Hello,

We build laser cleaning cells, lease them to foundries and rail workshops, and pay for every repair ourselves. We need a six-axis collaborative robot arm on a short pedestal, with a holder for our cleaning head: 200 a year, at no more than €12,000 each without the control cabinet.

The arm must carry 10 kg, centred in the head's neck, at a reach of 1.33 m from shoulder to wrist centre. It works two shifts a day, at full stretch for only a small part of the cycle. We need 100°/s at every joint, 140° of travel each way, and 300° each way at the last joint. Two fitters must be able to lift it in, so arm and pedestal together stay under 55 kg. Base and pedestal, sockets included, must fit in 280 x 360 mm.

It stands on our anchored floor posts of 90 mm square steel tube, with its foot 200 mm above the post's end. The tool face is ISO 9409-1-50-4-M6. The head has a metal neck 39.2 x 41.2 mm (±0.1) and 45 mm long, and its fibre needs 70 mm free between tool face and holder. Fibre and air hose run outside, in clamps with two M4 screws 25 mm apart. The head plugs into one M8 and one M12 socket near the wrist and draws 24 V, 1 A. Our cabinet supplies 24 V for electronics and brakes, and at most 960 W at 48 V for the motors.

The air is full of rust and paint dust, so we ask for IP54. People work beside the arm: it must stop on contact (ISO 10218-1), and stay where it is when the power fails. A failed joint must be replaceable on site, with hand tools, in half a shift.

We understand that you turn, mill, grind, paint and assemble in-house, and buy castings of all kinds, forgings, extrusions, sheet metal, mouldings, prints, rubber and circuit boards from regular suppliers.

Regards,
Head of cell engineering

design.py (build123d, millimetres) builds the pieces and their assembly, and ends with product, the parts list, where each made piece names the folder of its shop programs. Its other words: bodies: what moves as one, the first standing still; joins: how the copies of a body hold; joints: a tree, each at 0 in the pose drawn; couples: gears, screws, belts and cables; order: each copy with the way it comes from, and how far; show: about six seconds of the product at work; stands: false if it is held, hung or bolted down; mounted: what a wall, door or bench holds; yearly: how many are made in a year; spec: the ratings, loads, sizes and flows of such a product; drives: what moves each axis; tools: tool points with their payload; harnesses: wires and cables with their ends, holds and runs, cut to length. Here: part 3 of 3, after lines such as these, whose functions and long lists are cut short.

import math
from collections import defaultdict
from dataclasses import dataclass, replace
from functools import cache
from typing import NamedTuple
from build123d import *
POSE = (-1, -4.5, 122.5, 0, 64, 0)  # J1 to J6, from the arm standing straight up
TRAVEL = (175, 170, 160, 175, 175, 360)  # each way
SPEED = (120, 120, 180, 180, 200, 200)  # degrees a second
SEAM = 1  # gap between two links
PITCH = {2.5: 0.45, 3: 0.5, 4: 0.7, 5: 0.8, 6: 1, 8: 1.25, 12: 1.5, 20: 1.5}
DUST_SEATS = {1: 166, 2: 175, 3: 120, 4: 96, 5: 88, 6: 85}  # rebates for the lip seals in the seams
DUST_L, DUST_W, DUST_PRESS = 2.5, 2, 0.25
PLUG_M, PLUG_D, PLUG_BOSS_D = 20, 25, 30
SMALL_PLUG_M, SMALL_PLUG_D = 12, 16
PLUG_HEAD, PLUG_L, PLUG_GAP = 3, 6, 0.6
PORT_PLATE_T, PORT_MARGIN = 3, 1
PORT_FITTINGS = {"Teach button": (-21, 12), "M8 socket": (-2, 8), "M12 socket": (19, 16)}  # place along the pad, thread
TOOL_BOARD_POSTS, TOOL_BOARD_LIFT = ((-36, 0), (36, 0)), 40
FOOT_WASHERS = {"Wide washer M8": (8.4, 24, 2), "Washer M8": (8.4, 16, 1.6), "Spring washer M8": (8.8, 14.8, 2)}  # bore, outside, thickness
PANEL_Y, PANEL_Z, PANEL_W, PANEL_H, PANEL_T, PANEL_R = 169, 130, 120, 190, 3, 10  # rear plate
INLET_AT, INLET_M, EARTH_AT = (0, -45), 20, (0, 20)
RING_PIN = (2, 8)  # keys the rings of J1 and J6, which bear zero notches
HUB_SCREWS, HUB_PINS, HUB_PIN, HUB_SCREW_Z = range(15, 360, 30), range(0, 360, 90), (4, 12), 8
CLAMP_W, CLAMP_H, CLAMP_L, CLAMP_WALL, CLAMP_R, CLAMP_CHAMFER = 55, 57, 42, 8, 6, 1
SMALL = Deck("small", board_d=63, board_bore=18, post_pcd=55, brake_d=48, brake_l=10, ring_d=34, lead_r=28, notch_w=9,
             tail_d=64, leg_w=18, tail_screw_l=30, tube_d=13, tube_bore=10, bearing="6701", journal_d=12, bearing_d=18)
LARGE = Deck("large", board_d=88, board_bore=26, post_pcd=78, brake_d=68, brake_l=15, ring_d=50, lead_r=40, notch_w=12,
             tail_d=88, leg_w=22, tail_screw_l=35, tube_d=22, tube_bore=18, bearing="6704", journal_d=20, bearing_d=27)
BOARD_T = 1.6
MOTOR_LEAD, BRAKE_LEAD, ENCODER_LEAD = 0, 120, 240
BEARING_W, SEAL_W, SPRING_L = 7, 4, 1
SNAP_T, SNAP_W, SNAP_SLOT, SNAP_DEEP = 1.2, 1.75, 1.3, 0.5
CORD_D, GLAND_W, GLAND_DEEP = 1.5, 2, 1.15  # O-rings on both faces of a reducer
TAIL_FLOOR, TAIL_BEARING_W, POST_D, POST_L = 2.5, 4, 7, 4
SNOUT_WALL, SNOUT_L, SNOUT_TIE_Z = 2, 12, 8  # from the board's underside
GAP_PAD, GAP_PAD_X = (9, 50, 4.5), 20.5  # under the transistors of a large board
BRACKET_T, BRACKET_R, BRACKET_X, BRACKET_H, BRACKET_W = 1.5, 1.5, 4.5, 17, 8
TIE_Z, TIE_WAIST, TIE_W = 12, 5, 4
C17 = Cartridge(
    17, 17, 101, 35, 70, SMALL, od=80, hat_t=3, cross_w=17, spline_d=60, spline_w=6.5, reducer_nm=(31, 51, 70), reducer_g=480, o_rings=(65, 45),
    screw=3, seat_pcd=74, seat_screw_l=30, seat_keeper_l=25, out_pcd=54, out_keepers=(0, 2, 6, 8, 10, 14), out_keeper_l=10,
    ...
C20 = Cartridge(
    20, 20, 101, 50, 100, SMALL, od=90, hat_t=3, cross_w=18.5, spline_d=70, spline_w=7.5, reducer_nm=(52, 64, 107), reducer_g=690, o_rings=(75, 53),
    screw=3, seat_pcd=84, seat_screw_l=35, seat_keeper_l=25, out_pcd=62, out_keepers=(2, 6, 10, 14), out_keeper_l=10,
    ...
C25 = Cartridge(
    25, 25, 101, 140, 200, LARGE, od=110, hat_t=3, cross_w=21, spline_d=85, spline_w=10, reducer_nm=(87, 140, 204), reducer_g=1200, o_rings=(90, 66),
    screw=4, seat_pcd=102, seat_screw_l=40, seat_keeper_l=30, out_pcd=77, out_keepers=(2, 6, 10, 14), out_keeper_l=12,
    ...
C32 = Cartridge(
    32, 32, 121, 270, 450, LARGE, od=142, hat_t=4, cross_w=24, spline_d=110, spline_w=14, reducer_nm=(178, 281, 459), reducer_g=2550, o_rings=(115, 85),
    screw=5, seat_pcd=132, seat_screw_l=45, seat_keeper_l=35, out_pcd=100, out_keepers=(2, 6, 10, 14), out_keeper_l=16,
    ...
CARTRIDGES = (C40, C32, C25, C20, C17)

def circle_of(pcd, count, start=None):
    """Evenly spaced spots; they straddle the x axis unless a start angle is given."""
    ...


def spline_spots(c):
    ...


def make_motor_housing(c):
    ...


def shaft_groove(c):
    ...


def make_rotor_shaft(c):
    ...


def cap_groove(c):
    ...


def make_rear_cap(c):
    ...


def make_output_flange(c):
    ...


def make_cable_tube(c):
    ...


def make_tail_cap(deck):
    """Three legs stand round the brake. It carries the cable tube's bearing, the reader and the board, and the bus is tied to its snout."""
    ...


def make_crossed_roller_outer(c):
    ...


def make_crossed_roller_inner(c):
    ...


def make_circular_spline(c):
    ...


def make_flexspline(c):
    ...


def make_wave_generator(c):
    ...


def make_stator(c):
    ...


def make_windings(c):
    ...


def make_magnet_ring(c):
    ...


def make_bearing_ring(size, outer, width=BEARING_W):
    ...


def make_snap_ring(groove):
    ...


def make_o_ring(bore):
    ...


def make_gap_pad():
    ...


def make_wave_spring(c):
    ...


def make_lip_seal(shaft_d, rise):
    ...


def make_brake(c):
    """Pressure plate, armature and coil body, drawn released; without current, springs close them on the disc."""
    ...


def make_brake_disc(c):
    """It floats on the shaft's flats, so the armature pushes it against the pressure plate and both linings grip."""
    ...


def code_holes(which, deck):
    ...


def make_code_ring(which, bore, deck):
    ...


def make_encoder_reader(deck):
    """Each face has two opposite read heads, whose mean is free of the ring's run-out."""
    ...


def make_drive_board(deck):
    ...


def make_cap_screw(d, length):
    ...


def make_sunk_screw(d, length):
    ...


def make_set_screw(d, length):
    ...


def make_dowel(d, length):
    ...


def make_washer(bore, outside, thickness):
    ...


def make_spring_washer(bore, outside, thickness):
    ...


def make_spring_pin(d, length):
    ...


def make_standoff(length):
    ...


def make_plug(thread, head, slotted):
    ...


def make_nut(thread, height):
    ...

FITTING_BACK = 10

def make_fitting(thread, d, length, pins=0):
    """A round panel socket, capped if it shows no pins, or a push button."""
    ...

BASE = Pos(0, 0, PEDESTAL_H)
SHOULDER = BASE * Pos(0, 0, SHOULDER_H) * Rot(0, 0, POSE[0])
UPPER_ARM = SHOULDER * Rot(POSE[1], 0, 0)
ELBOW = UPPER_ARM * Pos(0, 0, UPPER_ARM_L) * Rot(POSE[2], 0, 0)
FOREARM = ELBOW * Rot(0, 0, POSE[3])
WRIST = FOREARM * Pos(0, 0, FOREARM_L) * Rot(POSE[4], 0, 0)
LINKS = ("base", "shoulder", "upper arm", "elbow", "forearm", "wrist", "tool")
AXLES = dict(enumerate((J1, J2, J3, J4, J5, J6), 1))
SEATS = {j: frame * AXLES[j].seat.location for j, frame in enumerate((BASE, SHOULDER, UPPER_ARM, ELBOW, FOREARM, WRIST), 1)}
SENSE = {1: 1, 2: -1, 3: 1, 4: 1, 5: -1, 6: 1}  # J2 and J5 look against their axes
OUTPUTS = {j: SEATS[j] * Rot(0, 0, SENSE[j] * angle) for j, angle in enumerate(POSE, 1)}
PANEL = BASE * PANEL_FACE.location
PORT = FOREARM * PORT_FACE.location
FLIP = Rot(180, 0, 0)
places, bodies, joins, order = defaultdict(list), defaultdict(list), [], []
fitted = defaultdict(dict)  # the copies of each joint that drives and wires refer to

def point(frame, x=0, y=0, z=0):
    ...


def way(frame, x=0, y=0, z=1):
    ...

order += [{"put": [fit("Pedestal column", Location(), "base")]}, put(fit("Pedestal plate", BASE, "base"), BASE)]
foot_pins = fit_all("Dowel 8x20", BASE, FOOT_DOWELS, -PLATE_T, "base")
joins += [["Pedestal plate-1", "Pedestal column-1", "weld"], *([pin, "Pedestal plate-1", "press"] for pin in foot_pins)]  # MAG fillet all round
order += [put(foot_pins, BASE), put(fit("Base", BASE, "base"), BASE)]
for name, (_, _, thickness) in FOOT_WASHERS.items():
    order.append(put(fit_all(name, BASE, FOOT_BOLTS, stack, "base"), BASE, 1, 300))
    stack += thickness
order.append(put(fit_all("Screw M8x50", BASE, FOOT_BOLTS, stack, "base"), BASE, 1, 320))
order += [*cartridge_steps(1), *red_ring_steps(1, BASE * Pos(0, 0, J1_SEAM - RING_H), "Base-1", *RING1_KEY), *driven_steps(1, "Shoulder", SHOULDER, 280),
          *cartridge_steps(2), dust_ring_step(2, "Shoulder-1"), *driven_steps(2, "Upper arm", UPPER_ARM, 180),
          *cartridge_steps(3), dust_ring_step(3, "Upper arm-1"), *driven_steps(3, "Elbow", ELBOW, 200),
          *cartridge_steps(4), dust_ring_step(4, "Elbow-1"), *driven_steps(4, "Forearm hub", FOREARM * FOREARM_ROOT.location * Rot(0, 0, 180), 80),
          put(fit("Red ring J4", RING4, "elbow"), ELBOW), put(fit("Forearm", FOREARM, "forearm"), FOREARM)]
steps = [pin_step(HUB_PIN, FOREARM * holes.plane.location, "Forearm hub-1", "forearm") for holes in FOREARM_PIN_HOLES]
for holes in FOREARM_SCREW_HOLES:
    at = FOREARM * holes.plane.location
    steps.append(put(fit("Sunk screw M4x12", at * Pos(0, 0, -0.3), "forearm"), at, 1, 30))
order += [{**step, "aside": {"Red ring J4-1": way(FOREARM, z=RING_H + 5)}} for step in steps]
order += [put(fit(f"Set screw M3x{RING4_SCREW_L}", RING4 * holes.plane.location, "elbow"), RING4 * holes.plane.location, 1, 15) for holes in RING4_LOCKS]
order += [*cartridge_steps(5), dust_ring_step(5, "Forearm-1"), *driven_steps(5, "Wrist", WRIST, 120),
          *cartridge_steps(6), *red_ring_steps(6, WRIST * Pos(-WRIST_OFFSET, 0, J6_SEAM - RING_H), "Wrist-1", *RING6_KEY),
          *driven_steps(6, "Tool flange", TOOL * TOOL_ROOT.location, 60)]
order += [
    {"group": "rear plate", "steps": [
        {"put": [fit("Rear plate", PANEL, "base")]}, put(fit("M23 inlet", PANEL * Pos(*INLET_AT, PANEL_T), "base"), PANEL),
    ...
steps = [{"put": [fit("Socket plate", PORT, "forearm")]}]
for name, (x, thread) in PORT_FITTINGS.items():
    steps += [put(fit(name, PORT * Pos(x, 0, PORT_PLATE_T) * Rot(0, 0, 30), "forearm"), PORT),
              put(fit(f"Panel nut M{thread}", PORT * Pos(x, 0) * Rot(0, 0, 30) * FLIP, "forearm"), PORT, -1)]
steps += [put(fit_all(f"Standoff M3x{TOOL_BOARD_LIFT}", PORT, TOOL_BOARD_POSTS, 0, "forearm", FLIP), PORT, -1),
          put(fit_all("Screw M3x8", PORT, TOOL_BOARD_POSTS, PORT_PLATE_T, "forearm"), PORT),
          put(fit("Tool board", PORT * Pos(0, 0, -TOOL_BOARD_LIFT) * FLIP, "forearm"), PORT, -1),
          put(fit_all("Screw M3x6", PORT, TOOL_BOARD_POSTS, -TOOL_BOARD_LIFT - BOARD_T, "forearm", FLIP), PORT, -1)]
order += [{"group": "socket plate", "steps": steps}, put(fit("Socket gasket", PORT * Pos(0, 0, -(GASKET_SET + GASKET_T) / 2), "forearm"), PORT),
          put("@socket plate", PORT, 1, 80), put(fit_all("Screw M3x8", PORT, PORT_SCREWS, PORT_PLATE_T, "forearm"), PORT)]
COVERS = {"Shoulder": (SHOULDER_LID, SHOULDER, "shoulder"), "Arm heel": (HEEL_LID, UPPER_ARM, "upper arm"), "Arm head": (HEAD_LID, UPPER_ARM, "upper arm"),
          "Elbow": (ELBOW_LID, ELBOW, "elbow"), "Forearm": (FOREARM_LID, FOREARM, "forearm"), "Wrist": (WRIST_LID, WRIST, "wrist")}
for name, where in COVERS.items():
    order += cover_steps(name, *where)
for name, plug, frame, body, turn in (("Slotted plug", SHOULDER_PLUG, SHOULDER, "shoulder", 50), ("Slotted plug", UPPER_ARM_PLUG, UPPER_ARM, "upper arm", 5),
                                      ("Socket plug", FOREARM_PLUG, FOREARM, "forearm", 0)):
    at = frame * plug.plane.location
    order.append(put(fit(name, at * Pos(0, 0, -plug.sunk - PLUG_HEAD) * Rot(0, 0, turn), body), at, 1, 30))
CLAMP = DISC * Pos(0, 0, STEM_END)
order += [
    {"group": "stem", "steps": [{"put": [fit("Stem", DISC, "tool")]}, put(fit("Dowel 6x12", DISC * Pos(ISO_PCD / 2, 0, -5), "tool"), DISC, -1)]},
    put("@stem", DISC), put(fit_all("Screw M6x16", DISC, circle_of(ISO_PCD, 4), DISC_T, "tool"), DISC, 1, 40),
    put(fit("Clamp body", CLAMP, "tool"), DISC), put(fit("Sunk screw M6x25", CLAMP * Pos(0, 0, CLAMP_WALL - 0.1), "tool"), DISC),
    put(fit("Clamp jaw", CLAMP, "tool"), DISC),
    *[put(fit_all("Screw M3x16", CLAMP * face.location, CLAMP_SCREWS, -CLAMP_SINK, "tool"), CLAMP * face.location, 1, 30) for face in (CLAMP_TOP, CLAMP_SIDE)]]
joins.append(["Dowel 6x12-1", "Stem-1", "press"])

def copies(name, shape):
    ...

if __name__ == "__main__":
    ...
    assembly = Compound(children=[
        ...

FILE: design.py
        *copies("Bearing inner ring 32", make_bearing_ring(C32, outer=False)),  # Bearing inner ring 32
        *copies("Bearing outer ring 32", make_bearing_ring(C32, outer=True)),  # Bearing outer ring 32
        *copies("Shaft snap ring 32", make_snap_ring(shaft_groove(C32))),  # Shaft snap ring 32
        *copies("Bore snap ring 32", make_snap_ring(cap_groove(C32))),  # Bore snap ring 32
        *copies("Motor seal 32", make_lip_seal(C32.journal_d, C32.seal_rise)),  # Motor seal 32
        *copies("Output seal 32", make_lip_seal(C32.nose_d, C32.seal_rise)),  # Output seal 32
        *copies("Motor encoder ring 32", make_code_ring("Motor", C32.nose_d, C32.deck)),  # Motor encoder ring 32
        *copies("Motor housing 25", make_motor_housing(C25)),  # Motor housing 25
        *copies("Rotor shaft 25", make_rotor_shaft(C25)),  # Rotor shaft 25
        *copies("Output flange 25", make_output_flange(C25)),  # Output flange 25
        *copies("Cable tube 25", make_cable_tube(C25)),  # Cable tube 25
        *copies("Flexspline 25", make_flexspline(C25)),  # Flexspline 25
        *copies("Circular spline 25", make_circular_spline(C25)),  # Circular spline 25
        *copies("Wave generator 25", make_wave_generator(C25)),  # Wave generator 25
        *copies("Crossed roller outer 25", make_crossed_roller_outer(C25)),  # Crossed roller outer 25
        *copies("Crossed roller inner 25", make_crossed_roller_inner(C25)),  # Crossed roller inner 25
        *copies("Stator 25", make_stator(C25)),  # Stator 25
        *copies("Windings 25", make_windings(C25)),  # Windings 25
        *copies("Magnet ring 25", make_magnet_ring(C25)),  # Magnet ring 25
        *copies("Housing O-ring 25", make_o_ring(C25.o_rings[0])),  # Housing O-ring 25

        *copies("Output O-ring 25", make_o_ring(C25.o_rings[1])),  # Output O-ring 25
        *copies("Rear cap 25", make_rear_cap(C25)),  # Rear cap 25
        *copies("Wave spring 25", make_wave_spring(C25)),  # Wave spring 25
        *copies("Brake 25", make_brake(C25)),  # Brake 25
        *copies("Brake disc 25", make_brake_disc(C25)),  # Brake disc 25
        *copies("Bearing inner ring 25", make_bearing_ring(C25, outer=False)),  # Bearing inner ring 25
        *copies("Bearing outer ring 25", make_bearing_ring(C25, outer=True)),  # Bearing outer ring 25
        *copies("Shaft snap ring 25", make_snap_ring(shaft_groove(C25))),  # Shaft snap ring 25
        *copies("Bore snap ring 25", make_snap_ring(cap_groove(C25))),  # Bore snap ring 25
        *copies("Motor seal 25", make_lip_seal(C25.journal_d, C25.seal_rise)),  # Motor seal 25
        *copies("Output seal 25", make_lip_seal(C25.nose_d, C25.seal_rise)),  # Output seal 25
        *copies("Motor encoder ring 25", make_code_ring("Motor", C25.nose_d, C25.deck)),  # Motor encoder ring 25
        *copies("Motor housing 20", make_motor_housing(C20)),  # Motor housing 20
        *copies("Rotor shaft 20", make_rotor_shaft(C20)),  # Rotor shaft 20
        *copies("Output flange 20", make_output_flange(C20)),  # Output flange 20
        *copies("Cable tube 20", make_cable_tube(C20)),  # Cable tube 20
        *copies("Flexspline 20", make_flexspline(C20)),  # Flexspline 20
        *copies("Circular spline 20", make_circular_spline(C20)),  # Circular spline 20
        *copies("Wave generator 20", make_wave_generator(C20)),  # Wave generator 20
        *copies("Crossed roller outer 20", make_crossed_roller_outer(C20)),  # Crossed roller outer 20
        *copies("Crossed roller inner 20", make_crossed_roller_inner(C20)),  # Crossed roller inner 20
        *copies("Stator 20", make_stator(C20)),  # Stator 20
        *copies("Windings 20", make_windings(C20)),  # Windings 20
        *copies("Magnet ring 20", make_magnet_ring(C20)),  # Magnet ring 20
        *copies("Housing O-ring 20", make_o_ring(C20.o_rings[0])),  # Housing O-ring 20
        *copies("Output O-ring 20", make_o_ring(C20.o_rings[1])),  # Output O-ring 20
        *copies("Rear cap 20", make_rear_cap(C20)),  # Rear cap 20
        *copies("Wave spring 20", make_wave_spring(C20)),  # Wave spring 20
        *copies("Brake 20", make_brake(C20)),  # Brake 20
        *copies("Brake disc 20", make_brake_disc(C20)),  # Brake disc 20
        *copies("Bearing inner ring 20", make_bearing_ring(C20, outer=False)),  # Bearing inner ring 20
        *copies("Bearing outer ring 20", make_bearing_ring(C20, outer=True)),  # Bearing outer ring 20
        *copies("Shaft snap ring 20", make_snap_ring(shaft_groove(C20))),  # Shaft snap ring 20
        *copies("Bore snap ring 20", make_snap_ring(cap_groove(C20))),  # Bore snap ring 20
        *copies("Motor seal 20", make_lip_seal(C20.journal_d, C20.seal_rise)),  # Motor seal 20
        *copies("Output seal 20", make_lip_seal(C20.nose_d, C20.seal_rise)),  # Output seal 20
        *copies("Motor encoder ring 20", make_code_ring("Motor", C20.nose_d, C20.deck)),  # Motor encoder ring 20
        *copies("Motor housing 17", make_motor_housing(C17)),  # Motor housing 17
        *copies("Rotor shaft 17", make_rotor_shaft(C17)),  # Rotor shaft 17
        *copies("Output flange 17", make_output_flange(C17)),  # Output flange 17
        *copies("Cable tube 17", make_cable_tube(C17)),  # Cable tube 17
        *copies("Flexspline 17", make_flexspline(C17)),  # Flexspline 17
        *copies("Circular spline 17", make_circular_spline(C17)),  # Circular spline 17
        *copies("Wave generator 17", make_wave_generator(C17)),  # Wave generator 17
        *copies("Crossed roller outer 17", make_crossed_roller_outer(C17)),  # Crossed roller outer 17
        *copies("Crossed roller inner 17", make_crossed_roller_inner(C17)),  # Crossed roller inner 17
        *copies("Stator 17", make_stator(C17)),  # Stator 17
        *copies("Windings 17", make_windings(C17)),  # Windings 17
        *copies("Magnet ring 17", make_magnet_ring(C17)),  # Magnet ring 17
        *copies("Housing O-ring 17", make_o_ring(C17.o_rings[0])),  # Housing O-ring 17
        *copies("Output O-ring 17", make_o_ring(C17.o_rings[1])),  # Output O-ring 17
        *copies("Rear cap 17", make_rear_cap(C17)),  # Rear cap 17
        *copies("Wave spring 17", make_wave_spring(C17)),  # Wave spring 17
        *copies("Brake 17", make_brake(C17)),  # Brake 17
        *copies("Brake disc 17", make_brake_disc(C17)),  # Brake disc 17
        *copies("Bearing inner ring 17", make_bearing_ring(C17, outer=False)),  # Bearing inner ring 17
        *copies("Bearing outer ring 17", make_bearing_ring(C17, outer=True)),  # Bearing outer ring 17
        *copies("Shaft snap ring 17", make_snap_ring(shaft_groove(C17))),  # Shaft snap ring 17
        *copies("Bore snap ring 17", make_snap_ring(cap_groove(C17))),  # Bore snap ring 17
        *copies("Motor seal 17", make_lip_seal(C17.journal_d, C17.seal_rise)),  # Motor seal 17
        *copies("Output seal 17", make_lip_seal(C17.nose_d, C17.seal_rise)),  # Output seal 17
        *copies("Motor encoder ring 17", make_code_ring("Motor", C17.nose_d, C17.deck)),  # Motor encoder ring 17
        *copies("Tail cap large", make_tail_cap(LARGE)),  # Tail cap large
        *copies("Tube bearing inner large", make_bearing_ring(LARGE, outer=False, width=TAIL_BEARING_W)),  # Tube bearing inner large
        *copies("Tube bearing outer large", make_bearing_ring(LARGE, outer=True, width=TAIL_BEARING_W)),  # Tube bearing outer large
        *copies("Output encoder ring large", make_code_ring("Output", LARGE.journal_d, LARGE)),  # Output encoder ring large
        *copies("Encoder reader large", make_encoder_reader(LARGE)),  # Encoder reader large
        *copies("Drive board large", make_drive_board(LARGE)),  # Drive board large
        *copies("Tail cap small", make_tail_cap(SMALL)),  # Tail cap small
        *copies("Tube bearing inner small", make_bearing_ring(SMALL, outer=False, width=TAIL_BEARING_W)),  # Tube bearing inner small
        *copies("Tube bearing outer small", make_bearing_ring(SMALL, outer=True, width=TAIL_BEARING_W)),  # Tube bearing outer small
        *copies("Output encoder ring small", make_code_ring("Output", SMALL.journal_d, SMALL)),  # Output encoder ring small
        *copies("Encoder reader small", make_encoder_reader(SMALL)),  # Encoder reader small
        *copies("Drive board small", make_drive_board(SMALL)),  # Drive board small
        *copies("Gap pad", make_gap_pad()),  # Gap pad
        *copies("M23 inlet", make_fitting(INLET_M, 23, 24, pins=8)),  # M23 inlet
        *copies("M12 socket", make_fitting(16, 14, 14, pins=5)),  # M12 socket
        *copies("M8 socket", make_fitting(8, 10, 20)),  # M8 socket
        *copies("Teach button", make_fitting(12, 15, 13)),  # Teach button
        *copies("Slotted plug", make_plug(PLUG_M, PLUG_D, slotted=True)),  # Slotted plug
        *copies("Socket plug", make_plug(SMALL_PLUG_M, SMALL_PLUG_D, slotted=False)),  # Socket plug
        *copies("Panel nut M8", make_nut(8, 2.5)),  # Panel nut M8
        *copies("Panel nut M12", make_nut(12, 2.5)),  # Panel nut M12
        *copies("Panel nut M16", make_nut(16, 2.5)),  # Panel nut M16
        *copies("Panel nut M20", make_nut(20, 2.5)),  # Panel nut M20
        *copies("Standoff M3x40", make_standoff(40)),  # Standoff M3x40
        *copies("Wide washer M8", make_washer(*FOOT_WASHERS["Wide washer M8"])),  # Wide washer M8
        *copies("Washer M8", make_washer(*FOOT_WASHERS["Washer M8"])),  # Washer M8
        *copies("Spring washer M8", make_spring_washer(*FOOT_WASHERS["Spring washer M8"])),  # Spring washer M8
        *copies("Earth washer", make_washer(4.3, 9, 0.8)),  # Earth washer
        *copies("Earth screw", make_cap_screw(4, 10)),  # Earth screw
        *copies("Earth nut", make_nut(4, 3.2)),  # Earth nut
        *copies("Dowel 3x8", make_dowel(3, 8)),  # Dowel 3x8
        *copies("Dowel 4x10", make_dowel(4, 10)),  # Dowel 4x10
        *copies("Dowel 6x12", make_dowel(6, 12)),  # Dowel 6x12
        *copies("Dowel 8x20", make_dowel(8, 20)),  # Dowel 8x20
        *copies("Spring pin 2x8", make_spring_pin(2, 8)),  # Spring pin 2x8
        *copies("Spring pin 4x12", make_spring_pin(4, 12)),  # Spring pin 4x12
        *copies("Screw M3x6", make_cap_screw(3, 6)),  # Screw M3x6
        *copies("Screw M3x8", make_cap_screw(3, 8)),  # Screw M3x8
        *copies("Screw M3x10", make_cap_screw(3, 10)),  # Screw M3x10
        *copies("Screw M3x12", make_cap_screw(3, 12)),  # Screw M3x12
        *copies("Screw M3x16", make_cap_screw(3, 16)),  # Screw M3x16
        *copies("Screw M3x25", make_cap_screw(3, 25)),  # Screw M3x25
        *copies("Screw M3x30", make_cap_screw(3, 30)),  # Screw M3x30
        *copies("Screw M3x35", make_cap_screw(3, 35)),  # Screw M3x35
        *copies("Screw M4x12", make_cap_screw(4, 12)),  # Screw M4x12
        *copies("Screw M4x20", make_cap_screw(4, 20)),  # Screw M4x20
        *copies("Screw M4x30", make_cap_screw(4, 30)),  # Screw M4x30
        *copies("Screw M4x40", make_cap_screw(4, 40)),  # Screw M4x40
        *copies("Screw M5x16", make_cap_screw(5, 16)),  # Screw M5x16
        *copies("Screw M5x25", make_cap_screw(5, 25)),  # Screw M5x25
        *copies("Screw M5x35", make_cap_screw(5, 35)),  # Screw M5x35
        *copies("Screw M5x45", make_cap_screw(5, 45)),  # Screw M5x45
        *copies("Screw M6x16", make_cap_screw(6, 16)),  # Screw M6x16
        *copies("Screw M6x40", make_cap_screw(6, 40)),  # Screw M6x40
        *copies("Screw M6x50", make_cap_screw(6, 50)),  # Screw M6x50
        *copies("Screw M8x50", make_cap_screw(8, 50)),  # Screw M8x50
        *copies("Set screw M2.5x4", make_set_screw(2.5, 4)),  # Set screw M2.5x4
        *copies("Set screw M3x4", make_set_screw(3, 4)),  # Set screw M3x4
        *copies("Sunk screw M3x10", make_sunk_screw(3, 10)),  # Sunk screw M3x10
        *copies("Sunk screw M4x12", make_sunk_screw(4, 12)),  # Sunk screw M4x12
        *copies("Sunk screw M5x16", make_sunk_screw(5, 16)),  # Sunk screw M5x16
        *copies("Sunk screw M6x25", make_sunk_screw(6, 25)),  # Sunk screw M6x25
    ])


# ================================================================ the product
def made(name, material, finish):
    return {name: {"folder": name.lower().replace(" ", "_"), "material": material, "finish": finish}}


def bought(what, material, finish, grams, threads=()):
    return {"bought": what, "material": material, "finish": finish, "grams": round(grams, 1), **({"threads": list(threads)} if threads else {})}


def thread(male, d, z0, z1, pitch=None, spot=(0, 0)):
    return {"male": male, "d": d, "pitch": pitch or PITCH[d], "from": [*spot, z0], "to": [*spot, z1]}


def code_ring(which, bore, deck, bits):
    taps = [{**thread(False, holes.d, 0, 0), "from": point(holes.plane.location), "to": point(holes.plane.location, z=(bore - deck.ring_d) / 2)}
            for holes in code_holes(which, deck)]
    return bought(f"magnetic encoder ring {deck.ring_d} on a set-screw hub, bore {bore}, {bits}", "aluminium 6061-T6", "black", (deck.ring_d**2 - bore**2) / 110, taps)


def snap_ring(where):
    return {**bought(f"flat wire snap ring for a {where}, {SNAP_T} thick", "spring steel", "blackened steel", 1.5), "flexible": True}


def cartridge_pieces(c):
    deck = c.deck
    reducer = (f"strain wave reducer, high-torque hat unit {c.size} with crossed roller bearing, {c.ratio} to 1, "
               + "{} N m rated, {} N m average, {} N m peak".format(*c.reducer_nm))
    motor = f"frameless torque motor {c.stator_d} x {c.stack_l}, bore {c.rotor_bore}, {c.torque} N m, 48 V, {c.amps} A"
    brake = f"spring-applied brake {c.brake_nm} N m, 24 V, 8 W, floating disc with bore {c.nose_d} and two flats, {deck.brake_d} x {deck.brake_l}"
    bearing = f"thin section ball bearing {c.bearing} ZZ C3, greased for life, {c.journal_d} x {c.bearing_d} x {BEARING_W}"
    steady = f"thin section ball bearing {deck.bearing} ZZ, greased for life, {deck.journal_d} x {deck.bearing_d} x {TAIL_BEARING_W}"
    brake_g = 85 if deck is SMALL else 270
    taps = [thread(False, c.screw, c.z_spline, c.z_ring, spot=spot) for spot in spline_spots(c)]
    units = {
        "Flexspline": bought(reducer, "alloy steel", "bright steel", 0.09 * c.reducer_g),
        "Crossed roller outer": bought(reducer, "bearing steel", "grey steel", 0.38 * c.reducer_g),
        "Crossed roller inner": bought(reducer, "bearing steel", "bright steel", 0.28 * c.reducer_g),
        "Circular spline": bought(reducer, "ductile iron", "grey steel", 0.13 * c.reducer_g, taps),
        "Wave generator": bought(reducer, "bearing steel", "bright steel", 0.12 * c.reducer_g),
        "Stator": bought(motor, "laminated silicon steel", "steel", 0.55 * c.motor_g),
        "Windings": bought(motor, "copper, potted", "copper", 0.17 * c.motor_g),
        "Magnet ring": bought(motor, "steel ring with neodymium magnets", "nickel", 0.28 * c.motor_g),
        "Bearing inner ring": bought(bearing, "bearing steel", "bright steel", 0.3 * c.journal_d),
        "Bearing outer ring": bought(bearing, "bearing steel", "bright steel", 0.55 * c.journal_d),
        "Tube bearing inner": bought(steady, "bearing steel", "bright steel", 0.1 * deck.journal_d),
        "Tube bearing outer": bought(steady, "bearing steel", "bright steel", 0.18 * deck.journal_d),
        "Shaft snap ring": snap_ring(f"{c.journal_d} shaft"),
        "Bore snap ring": snap_ring(f"{c.bearing_d} bore"),
        "Wave spring": {**bought(f"wave spring washer for a {c.bearing_d} bore, free height 2.5", "spring steel", "blackened steel", 2), "flexible": True},
        "Motor seal": bought(f"shaft seal {c.journal_d} x {c.journal_d + c.seal_rise} x {SEAL_W}", "rubber NBR", "black rubber", 3),
        "Output seal": bought(f"shaft seal {c.nose_d} x {c.nose_d + c.seal_rise} x {SEAL_W}", "rubber NBR", "black rubber", 3),
        "Housing O-ring": {"bought": f"ORING {c.o_rings[0]}x{CORD_D}", "material": "rubber NBR"},
        "Output O-ring": {"bought": f"ORING {c.o_rings[1]}x{CORD_D}", "material": "rubber NBR"},
        "Brake": bought(brake, "mild steel S235", "zinc steel", 0.88 * brake_g),
        "Brake disc": bought(brake, "steel hub with linings", "black", 0.12 * brake_g),
        "Motor encoder ring": code_ring("Motor", c.nose_d, deck, "17 bit"),
        "Output encoder ring": code_ring("Output", deck.journal_d, deck, "absolute 19 bit"),
        "Encoder reader": bought(f"dual magnetic encoder reader {deck.pilot_d}, two read heads a ring, SPI, 3.3 V", "glass-epoxy board", "blue plastic", deck.pilot_d / 5)}
    pieces = {c.piece(name): entry for name, entry in units.items()}
    for name, material, finish in (("Motor housing", "aluminium 6061-T6", "aluminium"), ("Rear cap", "aluminium 6061-T6", "aluminium"),
                                   ("Tail cap", "aluminium 6061-T6", "aluminium"), ("Output flange", "aluminium 7075-T6", "aluminium"),
                                   ("Rotor shaft", "alloy steel 42CrMo4", "bright steel"), ("Cable tube", "stainless steel 304", "stainless steel")):
        pieces |= made(c.piece(name), material, finish)
    return pieces


WHITE, RED = "#f4f4f2 paint", "#d8281c paint"
FINE = {8: 0.5, 12: 0.75, 16: 1.5, 20: 1.5}
pieces = {}
for name in ("Base", "Shoulder", "Upper arm", "Elbow", "Forearm", "Wrist"):
    pieces |= made(name, "aluminium A356", WHITE)  # heat treated to T6
for name in COVERS:
    pieces |= made(f"{name} cover", "PA12" if name == "Forearm" else "PC-ABS V0", WHITE)
for name in (*COVERS, "Rear", "Socket"):
    pieces |= made(f"{name} gasket", "foam", "dark grey rubber")  # closed-cell EPDM
for j, d in DUST_SEATS.items():
    pieces[f"Dust ring J{j}"] = bought(f"axial lip seal {d - 2 * DUST_W} x {d}, free height 4.5, fitted {DUST_L + SEAM} +-0.6", "rubber NBR", "black rubber", d / 50)
for j in (1, 4, 6):
    pieces |= made(f"Red ring J{j}", "aluminium 6061-T6", RED)
for name in ("Forearm hub", "Tool flange", "Stem", "Clamp body", "Clamp jaw"):
    pieces |= made(name, "aluminium 6061-T6", "aluminium")
for name, finish in (("Rear plate", WHITE), ("Socket plate", WHITE), ("Cable bracket", "aluminium")):
    pieces |= made(name, "aluminium 5052-H32", finish)
for name in ("Pedestal plate", "Pedestal column"):
    pieces |= made(name, "mild steel S235", "#141414 paint")
for name in ("Drive board small", "Drive board large", "Tool board"):
    pieces |= made(name, "FR4", "green")
for c in CARTRIDGES:
    pieces |= cartridge_pieces(c)
for d, length in (RING_PIN, HUB_PIN):
    pieces[f"Spring pin {d}x{length}"] = bought(f"slotted spring pin ISO 8752 {d} x {length}, heavy duty", "spring steel", "blackened steel", d * d * length / 270)
pieces[f"Standoff M3x{TOOL_BOARD_LIFT}"] = bought(f"hexagon standoff M3 x {TOOL_BOARD_LIFT}, 5.5 across flats", "brass", "brass", TOOL_BOARD_LIFT / 5,
                                                  [thread(False, 3, TOOL_BOARD_LIFT, TOOL_BOARD_LIFT - 6), thread(False, 3, 0, 6)])
for d, pitch in FINE.items():
    pieces[f"Panel nut M{d}"] = bought(f"panel nut M{d} x {pitch}", "brass", "nickel", d / 6, [thread(False, d, 0, 2.5, pitch)])
for name, what, d, finish, grams in (
        ("M23 inlet", "circular power connector M23, panel, 250 V, 4 pins for 30 A and 4 for 9 A", INLET_M, "nickel", 70),
        ("M12 socket", "short sealed M12 panel socket with solder cups, 5 pins, 60 V, 4 A", PORT_FITTINGS["M12 socket"][1], "brass", 20),
        ("M8 socket", "circular connector M8 A, 3 pins, panel, with cap, 60 V, 3 A", PORT_FITTINGS["M8 socket"][1], "black plastic", 9),
        ("Teach button", "panel push button 12 mm, momentary, 36 V, 2 A", PORT_FITTINGS["Teach button"][1], "black plastic", 12)):
    pieces[name] = bought(what, "brass", finish, grams, [thread(True, d, 0, -FITTING_BACK, FINE[d])])
for name in places:
    kind, _, size = name.rpartition(" ")
    if standard := {"Screw": "ISO4762 {} 12.9", "Sunk screw": "ISO10642 {} 10.9", "Set screw": "ISO4026 {}", "Dowel": "ISO2338 {}"}.get(kind):
        pieces[name] = {"bought": standard.format(size), "finish": "zinc steel"}
pieces |= {
    "Earth screw": {"bought": "ISO4762 M4x10"},
    "Earth nut": {"bought": "ISO4032 M4"},
    "Earth washer": {"bought": "ISO7089 M4"},
    "Wide washer M8": bought("large washer ISO 7093 M8, 24 x 2", "mild steel S235", "brass", 6),  # yellow zinc
    "Washer M8": {"bought": "ISO7089 M8", "finish": "brass"},  # yellow zinc
    "Spring washer M8": bought("spring lock washer M8, DIN 127 B, 8.1 x 14.8 x 2", "spring steel", "zinc steel", 1.6),
    "Gap pad": bought("self-adhesive thermal gap pad {} x {} x {}, 3 W/m K".format(*GAP_PAD), "silicone", "blue rubber", 7),
    "Slotted plug": bought("slotted blanking plug M20 x 1.5, IP54", "PA6", "white plastic", 4, [thread(True, PLUG_M, 0, -PLUG_L)]),
    "Socket plug": bought("blanking plug M12 x 1.5, hexagon socket, IP54", "PA6", "white plastic", 1.5, [thread(True, SMALL_PLUG_M, 0, -PLUG_L)])}

# Electrics
# Three rails come from the cabinet through the M23 inlet. As far as J3 their common return is doubled, AWG14 in the power plug and AWG16 in the signal plug:
#   +48V, 20 A fuse, feeds only the motor bridges, on AWG12 as far as J3. The wrist's AWG16 pair has a 12 A slow fuse on J3's board.
#   +24V, 4 A fuse, 1.4 A, stays on in a stop. It feeds the tool (1 A, fused) and each board's 3.3 V: processors, encoders and CAN.
#   +24V_SAFE, 4 A fuse, 2.6 A, feeds the brake coils and each board's 12 V for its gate drivers.
# The bus, with its twisted CAN pair, runs inlet - J1 - J2 - J3 - J4 - tool board - J5 - J6. In each joint it twists in a sleeve between two ties.
# Each drive board has a second processor, which checks place, speed and torque, and can cut the gates and the brake by itself.
# Each motor: three half bridges, plug J3 of its drive board. Each brake: a fuse and two switches in series, J4. Each pair of encoders: SPI, J5.
# Teach button, M8 and M12 sockets: J3, J4 and J5 of the tool board. Earth: from the inlet to its own stud in the rear plate, which lies bare on the base.
# The stop button is on the cabinet. The drives brake the arm; then its safety relay cuts +24V_SAFE and two contactors cut the 48 V,
#   so the gates go dead and springs close all six brakes, whatever the motors feed back. The cabinet's chopper stays on the arm's side, and holds 51 V.
# To free a person, a hold-to-run switch on the cabinet gives +24V_SAFE back while the 48 V stays off, and the brake of the chosen joint opens.
BOARDS = {j: SEATS[j] * Pos(0, 0, AXLES[j].cartridge.z_board) * FLIP for j in AXLES}
BUS_AMPS = {"J1": (20, 1.4, 2.6), "J2": (20, 1.3, 2.2), "J3": (18, 1.3, 1.7), "J4": (12, 1.2, 1.3),
            "tool": (7, 1.2, 0.9), "J5": (7, 0.1, 0.9), "J6": (3.5, 0.1, 0.4)}  # into each board: +48V, +24V, +24V_SAFE
BUNDLE_R, TRUNK_R = 2.8, 3.3
SERVICE_LOOP = 140  # from the tie mounts, which face the window, to the tool board: it lifts 60 clear of the pad while plugged
BUS_WAYS = {  # from the tie behind each joint to the next board
    1: [point(SHOULDER, 14, -5, -54)],
    2: [point(UPPER_ARM, -198, 0, 16), point(UPPER_ARM, -185, 0, 70), "heel", 480, "head", 120, point(UPPER_ARM, -215, 0, 635)],
    3: [point(ELBOW, -25, -5, 3), point(ELBOW, -2, -21, 30)],
    4: [point(FOREARM, 10, 0, 245), point(FOREARM, 31, 6, 330), "wall", SERVICE_LOOP, point(FOREARM, 29, 12, 452), point(FOREARM, 17, 27, 430)],
    5: [point(WRIST, -110, 0, -6), point(WRIST, -120, 14, -5), point(WRIST, -115, 22, 12)]}
BUS_TAPES = {2: {"heel": ("Upper arm-1", UPPER_ARM, -163, 0, 115), "head": ("Upper arm-1", UPPER_ARM, -165, 0, 590)},
             4: {"wall": ("Forearm-1", FOREARM, 38.5, 6, 396)}}
BUS_FORKS = {1: (SHOULDER, 55, 0, -35), 2: (UPPER_ARM, -245, 0, 665)}  # where the trunk parts for its two plugs
WRIST_BUS_WAY = [point(FOREARM, 17, -27, 434), point(FOREARM, 29, -12, 412), "wall", 184, point(FOREARM, 30, 12, 575), point(FOREARM, 45, 20, 605),
                 point(FOREARM, 45, 22, 630)]
BUS_LENGTHS = {1: (65, 171, 80), 2: (65, 199, 150), 3: (65, 162, 90), 4: (55, 128, 224), 5: (52, 127, 65)}  # to the snout, in the tube, beyond the tie
TRUNK_LENGTHS = (75, 38, 56)  # power plug to the snout; fork to the signal plug, and to the power plug
TRUNK_PINS = ("power in.1", "power in.2", "to.2", "to.5", "to.3", "to.6")
RETURN_SHARES = (0.6, 0.4)  # of the trunk's two returns
LEAD_LENGTHS = {LARGE: (108, 65, 50), SMALL: (75, 55, 45)}  # motor, brake, encoders


def plug(board, ref, **more):
    return {"board": board, "ref": ref, **more}


def bus_plug(board, ref, **more):
    """Micro-Fit+ contacts, or Mega-Fit for the trunk's power."""
    contact = {"amps": 23} if ref in ("J6", "J7") else {"amps": 13, "mm2": 1.35}
    keyed = ("bus out is plugged and tried on the bench, so only bus in is free; they differ only in the wrist's 48 V" if "large" in board and ref in ("J1", "J2")
             else "bus in and bus out are in parallel, so either will do")
    return plug(board, ref, keyed=keyed, **contact, **more)


def taped(link, frame, *at):  # a self-adhesive tie mount
    return {"by": "tape", "on": link, "at": point(frame, *at), "along": way(frame)}


def bus_pins(end, power=None):
    """The pins of the four rails, then CAN high and low, in a six-way plug; the trunk has its 48 V and return in a plug of their own."""
    return [*((f"{power}.1", f"{power}.2") if power else (f"{end}.1", f"{end}.4")), *(f"{end}.{pin}" for pin in (2, 5, 3, 6))]


def trunk_ends(j):
    return {end: bus_plug(fitted[j]["Drive board"], ref, fitted_in_place=j > 1) for end, ref in (("to", "J1"), ("power in", "J6"))}


def bus_wires(starts, ends, into, *more):
    """The rails as torsion-rated single wires, and CAN as a twisted pair."""
    (power, *low), (feed, ground) = BUS_AMPS[into], ("AWG12", "AWG14") if ends is TRUNK_PINS else ("AWG16", "AWG16")
    rails = {"+48V_WRIST>+48V" if into == "J4" else "+48V": f"{feed} red", "GND": f"{ground} black", "+24V": "AWG22 orange", "+24V_SAFE": "AWG22 violet"}
    back, *second = [round(share * sum(BUS_AMPS[into]), 1) for share in RETURN_SHARES] if ends is TRUNK_PINS else [power]
    wires = [[net, start, end, f"{wire} PTFE flex", amps] for (net, wire), start, end, amps in zip(rails.items(), starts, ends, (power, back, *low))]
    wires += [["GND", "from.4", "to.4", "AWG16 black PTFE flex", amps] for amps in second]
    cores = [[net, start.partition(".")[2], end.partition(".")[2], colour, 0.05]
             for net, colour, start, end in zip(("CANH", "CANL"), ("yellow", "green"), starts[4:], ends[4:])]
    return {"wires": [*wires, *more], "cables": [{"kind": "2x0.05 twisted pair PTFE flex robot cable", "d": 1.4, "from": "from", "to": "to", "cores": cores}]}


def leads(name, unit, board_end, length, points, nets, size, amps, pins="123456"):
    """The wires of one unit, in the order of its pins into one plug. nets: name and colour of each."""
    return {"name": name, "after": board_end["board"], "ends": {"unit": unit, "plug": board_end}, "runs": [["unit", length, *points, "plug"]],
            "wires": [[net, f"unit.{pins[k - 1]}", f"plug.{k}", f"{size} {colour} PTFE", amps] for k, (net, colour) in enumerate(nets.items(), 1)]}


def cartridge_leads(j):
    """They rise through the notches of the drive board, and turn down into its plugs."""
    c, own = AXLES[j].cartridge, fitted[j]
    deck, large = c.deck, c.deck is LARGE
    units = (("motor", "Windings", MOTOR_LEAD, c.z_coil, "J3", 36 if large else 23, {"U": "brown", "V": "black", "W": "grey"}, "AWG14" if large else "AWG22", c.amps),
             ("brake", "Brake", BRAKE_LEAD, c.z_cap - 8, "J4", 15, {"+24V_BRAKE": "red", "BRAKE_RETURN": "blue"}, "AWG26", 0.33),
             ("encoders", "Encoder reader", ENCODER_LEAD, c.z_reader - BOARD_T, "J5", 15,
              {"+3V3": "red", "GND": "black", "SCK": "yellow", "MISO": "white", "CS_MOTOR": "green", "CS_OUTPUT": "blue"}, "AWG28", 0.05))
    for (what, unit, angle, z, ref, loop, nets, size, amps), length in zip(units, LEAD_LENGTHS[deck]):
        at = SEATS[j] * Rot(0, 0, angle)
        end = {"on": own[unit], "by": "lead", "at": point(at, deck.lead_r, 0, z), "out": way(at, z=-1), "row": way(at, y=1, z=0), "pitch": {"AWG14": 2.6, "AWG22": 1.4}.get(size, 1)}
        points = [point(at, deck.lead_r, 0, c.z_board - loop + 6), point(at, deck.lead_r - 5, 0, c.z_board - loop)]
        yield leads(f"J{j} {what}", end, plug(own["Drive board"], ref), length, points, nets, size, amps)


def bus_through(j):
    """Plugged, threaded through the tube and tied at both its ends on the bench. The far housings go on after that, and are plugged through a cover's opening."""
    c, own, trunk = AXLES[j].cartridge, fitted[j], j in BUS_FORKS
    board, top, bench = own["Drive board"], BOARDS[j], {"after": own["Drive board"]}
    (loop, inside, beyond), (power_loop, signal_tail, power_tail) = BUS_LENGTHS[j], TRUNK_LENGTHS
    over = (-12, -12, 38) if c.deck is LARGE else (0, -11, 34)
    radius = TRUNK_R if trunk else BUNDLE_R
    ends = {"from": bus_plug(board, "J2", **bench)}
    holds = {"snout": {"tie": own["Tail cap"], "at": point(top, radius - c.deck.snout_bore / 2, 0, SNOUT_TIE_Z), "along": way(SEATS[j]), **bench},
             "tie": {"tie": own["Bracket"], "at": point(OUTPUTS[j], BRACKET_X - radius, 0, c.z_spigot + TIE_Z), "along": way(SEATS[j]), **bench},
             **{name: taped(*where) for name, where in BUS_TAPES.get(j, {}).items()}}
    runs = [["from", loop, point(top, *over), "snout"], {"via": ["snout", inside, point(SEATS[j]), "tie"], "cover": "braid"},
            {"via": ["tie", beyond, *BUS_WAYS[j], "fork" if trunk else "to"], "cover": "braid"}]
    if trunk:
        ends |= {"power out": bus_plug(board, "J7", **bench), **trunk_ends(j + 1)}
        holds["fork"] = {"at": point(*BUS_FORKS[j]), "along": way(BUS_FORKS[j][0])}
        runs += [["power out", power_loop, point(top, -2, -18, 48), "snout"], ["fork", signal_tail, "to"], ["fork", power_tail, "power in"]]
        wiring = bus_wires(bus_pins("from", "power out"), TRUNK_PINS, f"J{j + 1}")
    else:
        ends["to"] = bus_plug("Tool board-1" if j == 4 else fitted[j + 1]["Drive board"], "J1", fitted_in_place=True)
        wiring = bus_wires(bus_pins("from"), bus_pins("to"), "tool" if j == 4 else f"J{j + 1}")
    return {"name": f"Bus through J{j}", "after": "Tool flange-1", "ends": ends, "holds": holds, "runs": runs, **wiring}


INLET = PANEL * Pos(*INLET_AT, PANEL_T - FITTING_BACK)
harnesses = [
    {"name": "Inlet", "after": "Rear gasket-1",
     "ends": {"from": {"on": "M23 inlet-1", "by": "solder", "at": point(INLET), "out": way(PANEL, z=-1),
                       "pins": {pin: point(INLET, *spot) for pin, spot in zip("1234ABCD", circle_of(11, 8))}},
              **trunk_ends(1),
              "earth": {"on": "Earth screw-1", "by": "ring M4", "at": point(PANEL, *EARTH_AT), "out": way(PANEL, y=-1, z=-0.1), "row": way(PANEL, z=-1)}},
     "holds": {"fork": {"at": point(INLET, z=-35), "along": way(PANEL, z=-1)}, "plugs": {"at": point(BASE, 0, 10, 75), "along": way(BASE, y=-1)}},
     "runs": [["from", 36, "fork"], {"via": ["fork", 135, "plugs"], "cover": "braid"}, ["plugs", 70, "to"], ["plugs", 65, "power in"],
              ["fork", 100, point(INLET, 0, 18, -50), point(INLET, 0, 34, -15), "earth"]],
     **bus_wires([f"from.{pin}" for pin in "13ABCD"], TRUNK_PINS, "J1", ["PE", "from.2", "earth.1", "2.5 mm2 green-yellow"])},
    *map(bus_through, BUS_WAYS),
    {"name": "Bus to J5", "after": "Tool flange-1", "ends": {"from": bus_plug("Tool board-1", "J2"), "to": bus_plug(fitted[5]["Drive board"], "J1")},
     "holds": {"wall": taped("Forearm-1", FOREARM, 37.5, -6, 468)},
     "runs": [{"via": ["from", SERVICE_LOOP, *WRIST_BUS_WAY, "to"], "cover": "braid"}], **bus_wires(bus_pins("from"), bus_pins("to"), "J5")},
    *(harness for j in AXLES for harness in cartridge_leads(j))]
# The sockets have the pin numbers of IEC 61076-2-104 (M8) and IEC 61076-2-101 (M12).
for name, ref, amps, pins, nets in (("Teach button", "J3", 0.01, "12", {"TEACH": "white", "GND": "black"}),
                                    ("M8 socket", "J4", 0.3, "134", {"+24V_TOOL": "brown", "GND": "blue", "IN_2": "black"}),
                                    ("M12 socket", "J5", 0.7, "12345", {"+24V_TOOL": "brown", "OUT_1": "white", "GND": "blue", "IN_1": "black", "OUT_2": "grey"})):
    at = PORT * Pos(PORT_FITTINGS[name][0], 0, PORT_PLATE_T - FITTING_BACK)
    end = {"on": f"{name}-1", "by": "solder", "at": point(at), "out": way(at, z=-1), "row": way(at, y=1, z=0), "pitch": 2}
    harnesses.append(leads(name, end, plug("Tool board-1", ref), 27, [], nets, "AWG26", amps, pins))

# Stretched out with 10 kg in the clamp, J2 is asked 300 of its 350 N m, and J3 128 of 140; what is left to their peaks brings J2 to full speed in half a second.
# Through their reducers, the brakes hold 484 and 252 N m there. No joint has a stop: the ranges are the controller's, and so is the limit on the supply's current.
joints, couples, drives = [], [], []
for (j, at), angle, travel, speed in zip(SEATS.items(), POSE, TRAVEL, SPEED):
    c, own = AXLES[j].cartridge, fitted[j]
    hinge = {"type": "hinge", "on": LINKS[j - 1], "axis": way(at, z=SENSE[j])}
    joints += [{"name": f"J{j}", **hinge, "moves": LINKS[j], "at": point(at, z=c.z_ring - c.cross_w / 2), "range": [-travel - angle, travel - angle]},
               {"name": f"J{j} rotor", **hinge, "moves": f"J{j} rotor", "at": point(at, z=c.z_front)}]
    couples.append({"follows": f"J{j} rotor", "drive": f"J{j}", "ratio": c.ratio, "between": [own["Wave generator"], own["Circular spline"]], "unit": True})
    drives.append({"joint": f"J{j}", "by": [own["Stator"], own["Magnet ring"]], "rated": c.rated, "peak": c.peak, "speed": speed, "brake": True})

product = {
    "name": "Six-axis collaborative robot arm with laser head clamp",
    "yearly": 200,
    "pieces": pieces,
    "bodies": bodies,
    "joins": joins,
    "joints": joints,
    "couples": couples,
    "drives": drives,
    "tools": [{"on": "Clamp body-1", "at": point(CLAMP, z=CLAMP_H / 2), "payload_kg": 10}],
    "harnesses": harnesses,
    "order": order,
    "show": [{"move": {"J1": -45, "J2": 30, "J3": -25, "J5": -5, "J6": -45}, "seconds": 1.2},
             {"move": {"J1": 45, "J6": 45}, "seconds": 1.4},
             {"move": {"J2": 42, "J3": -45, "J5": 3}, "seconds": 0.5},
             {"move": {"J1": -45, "J6": -45}, "seconds": 1.4},
             {"move": {"J4": 90, "J5": -40, "J6": -180}, "seconds": 1},
             {"move": {"J1": 20, "J2": 15, "J4": -90, "J6": 180}, "seconds": 2},
             {"move": {f"J{j}": 0 for j in AXLES}, "seconds": 1.3}],
    "stands": False,
    "mounted": ["Pedestal column-1"],  # the floor holds it by an anchored foot further down
    # The mass is an estimate: 35 kg for the arm, 8 kg for the pedestal and the head clamp.
    "spec": {"grams": 43000, "volts": 48, "watts": 960, "mates": [["Tool flange-1", "PCD 50"]]},
}
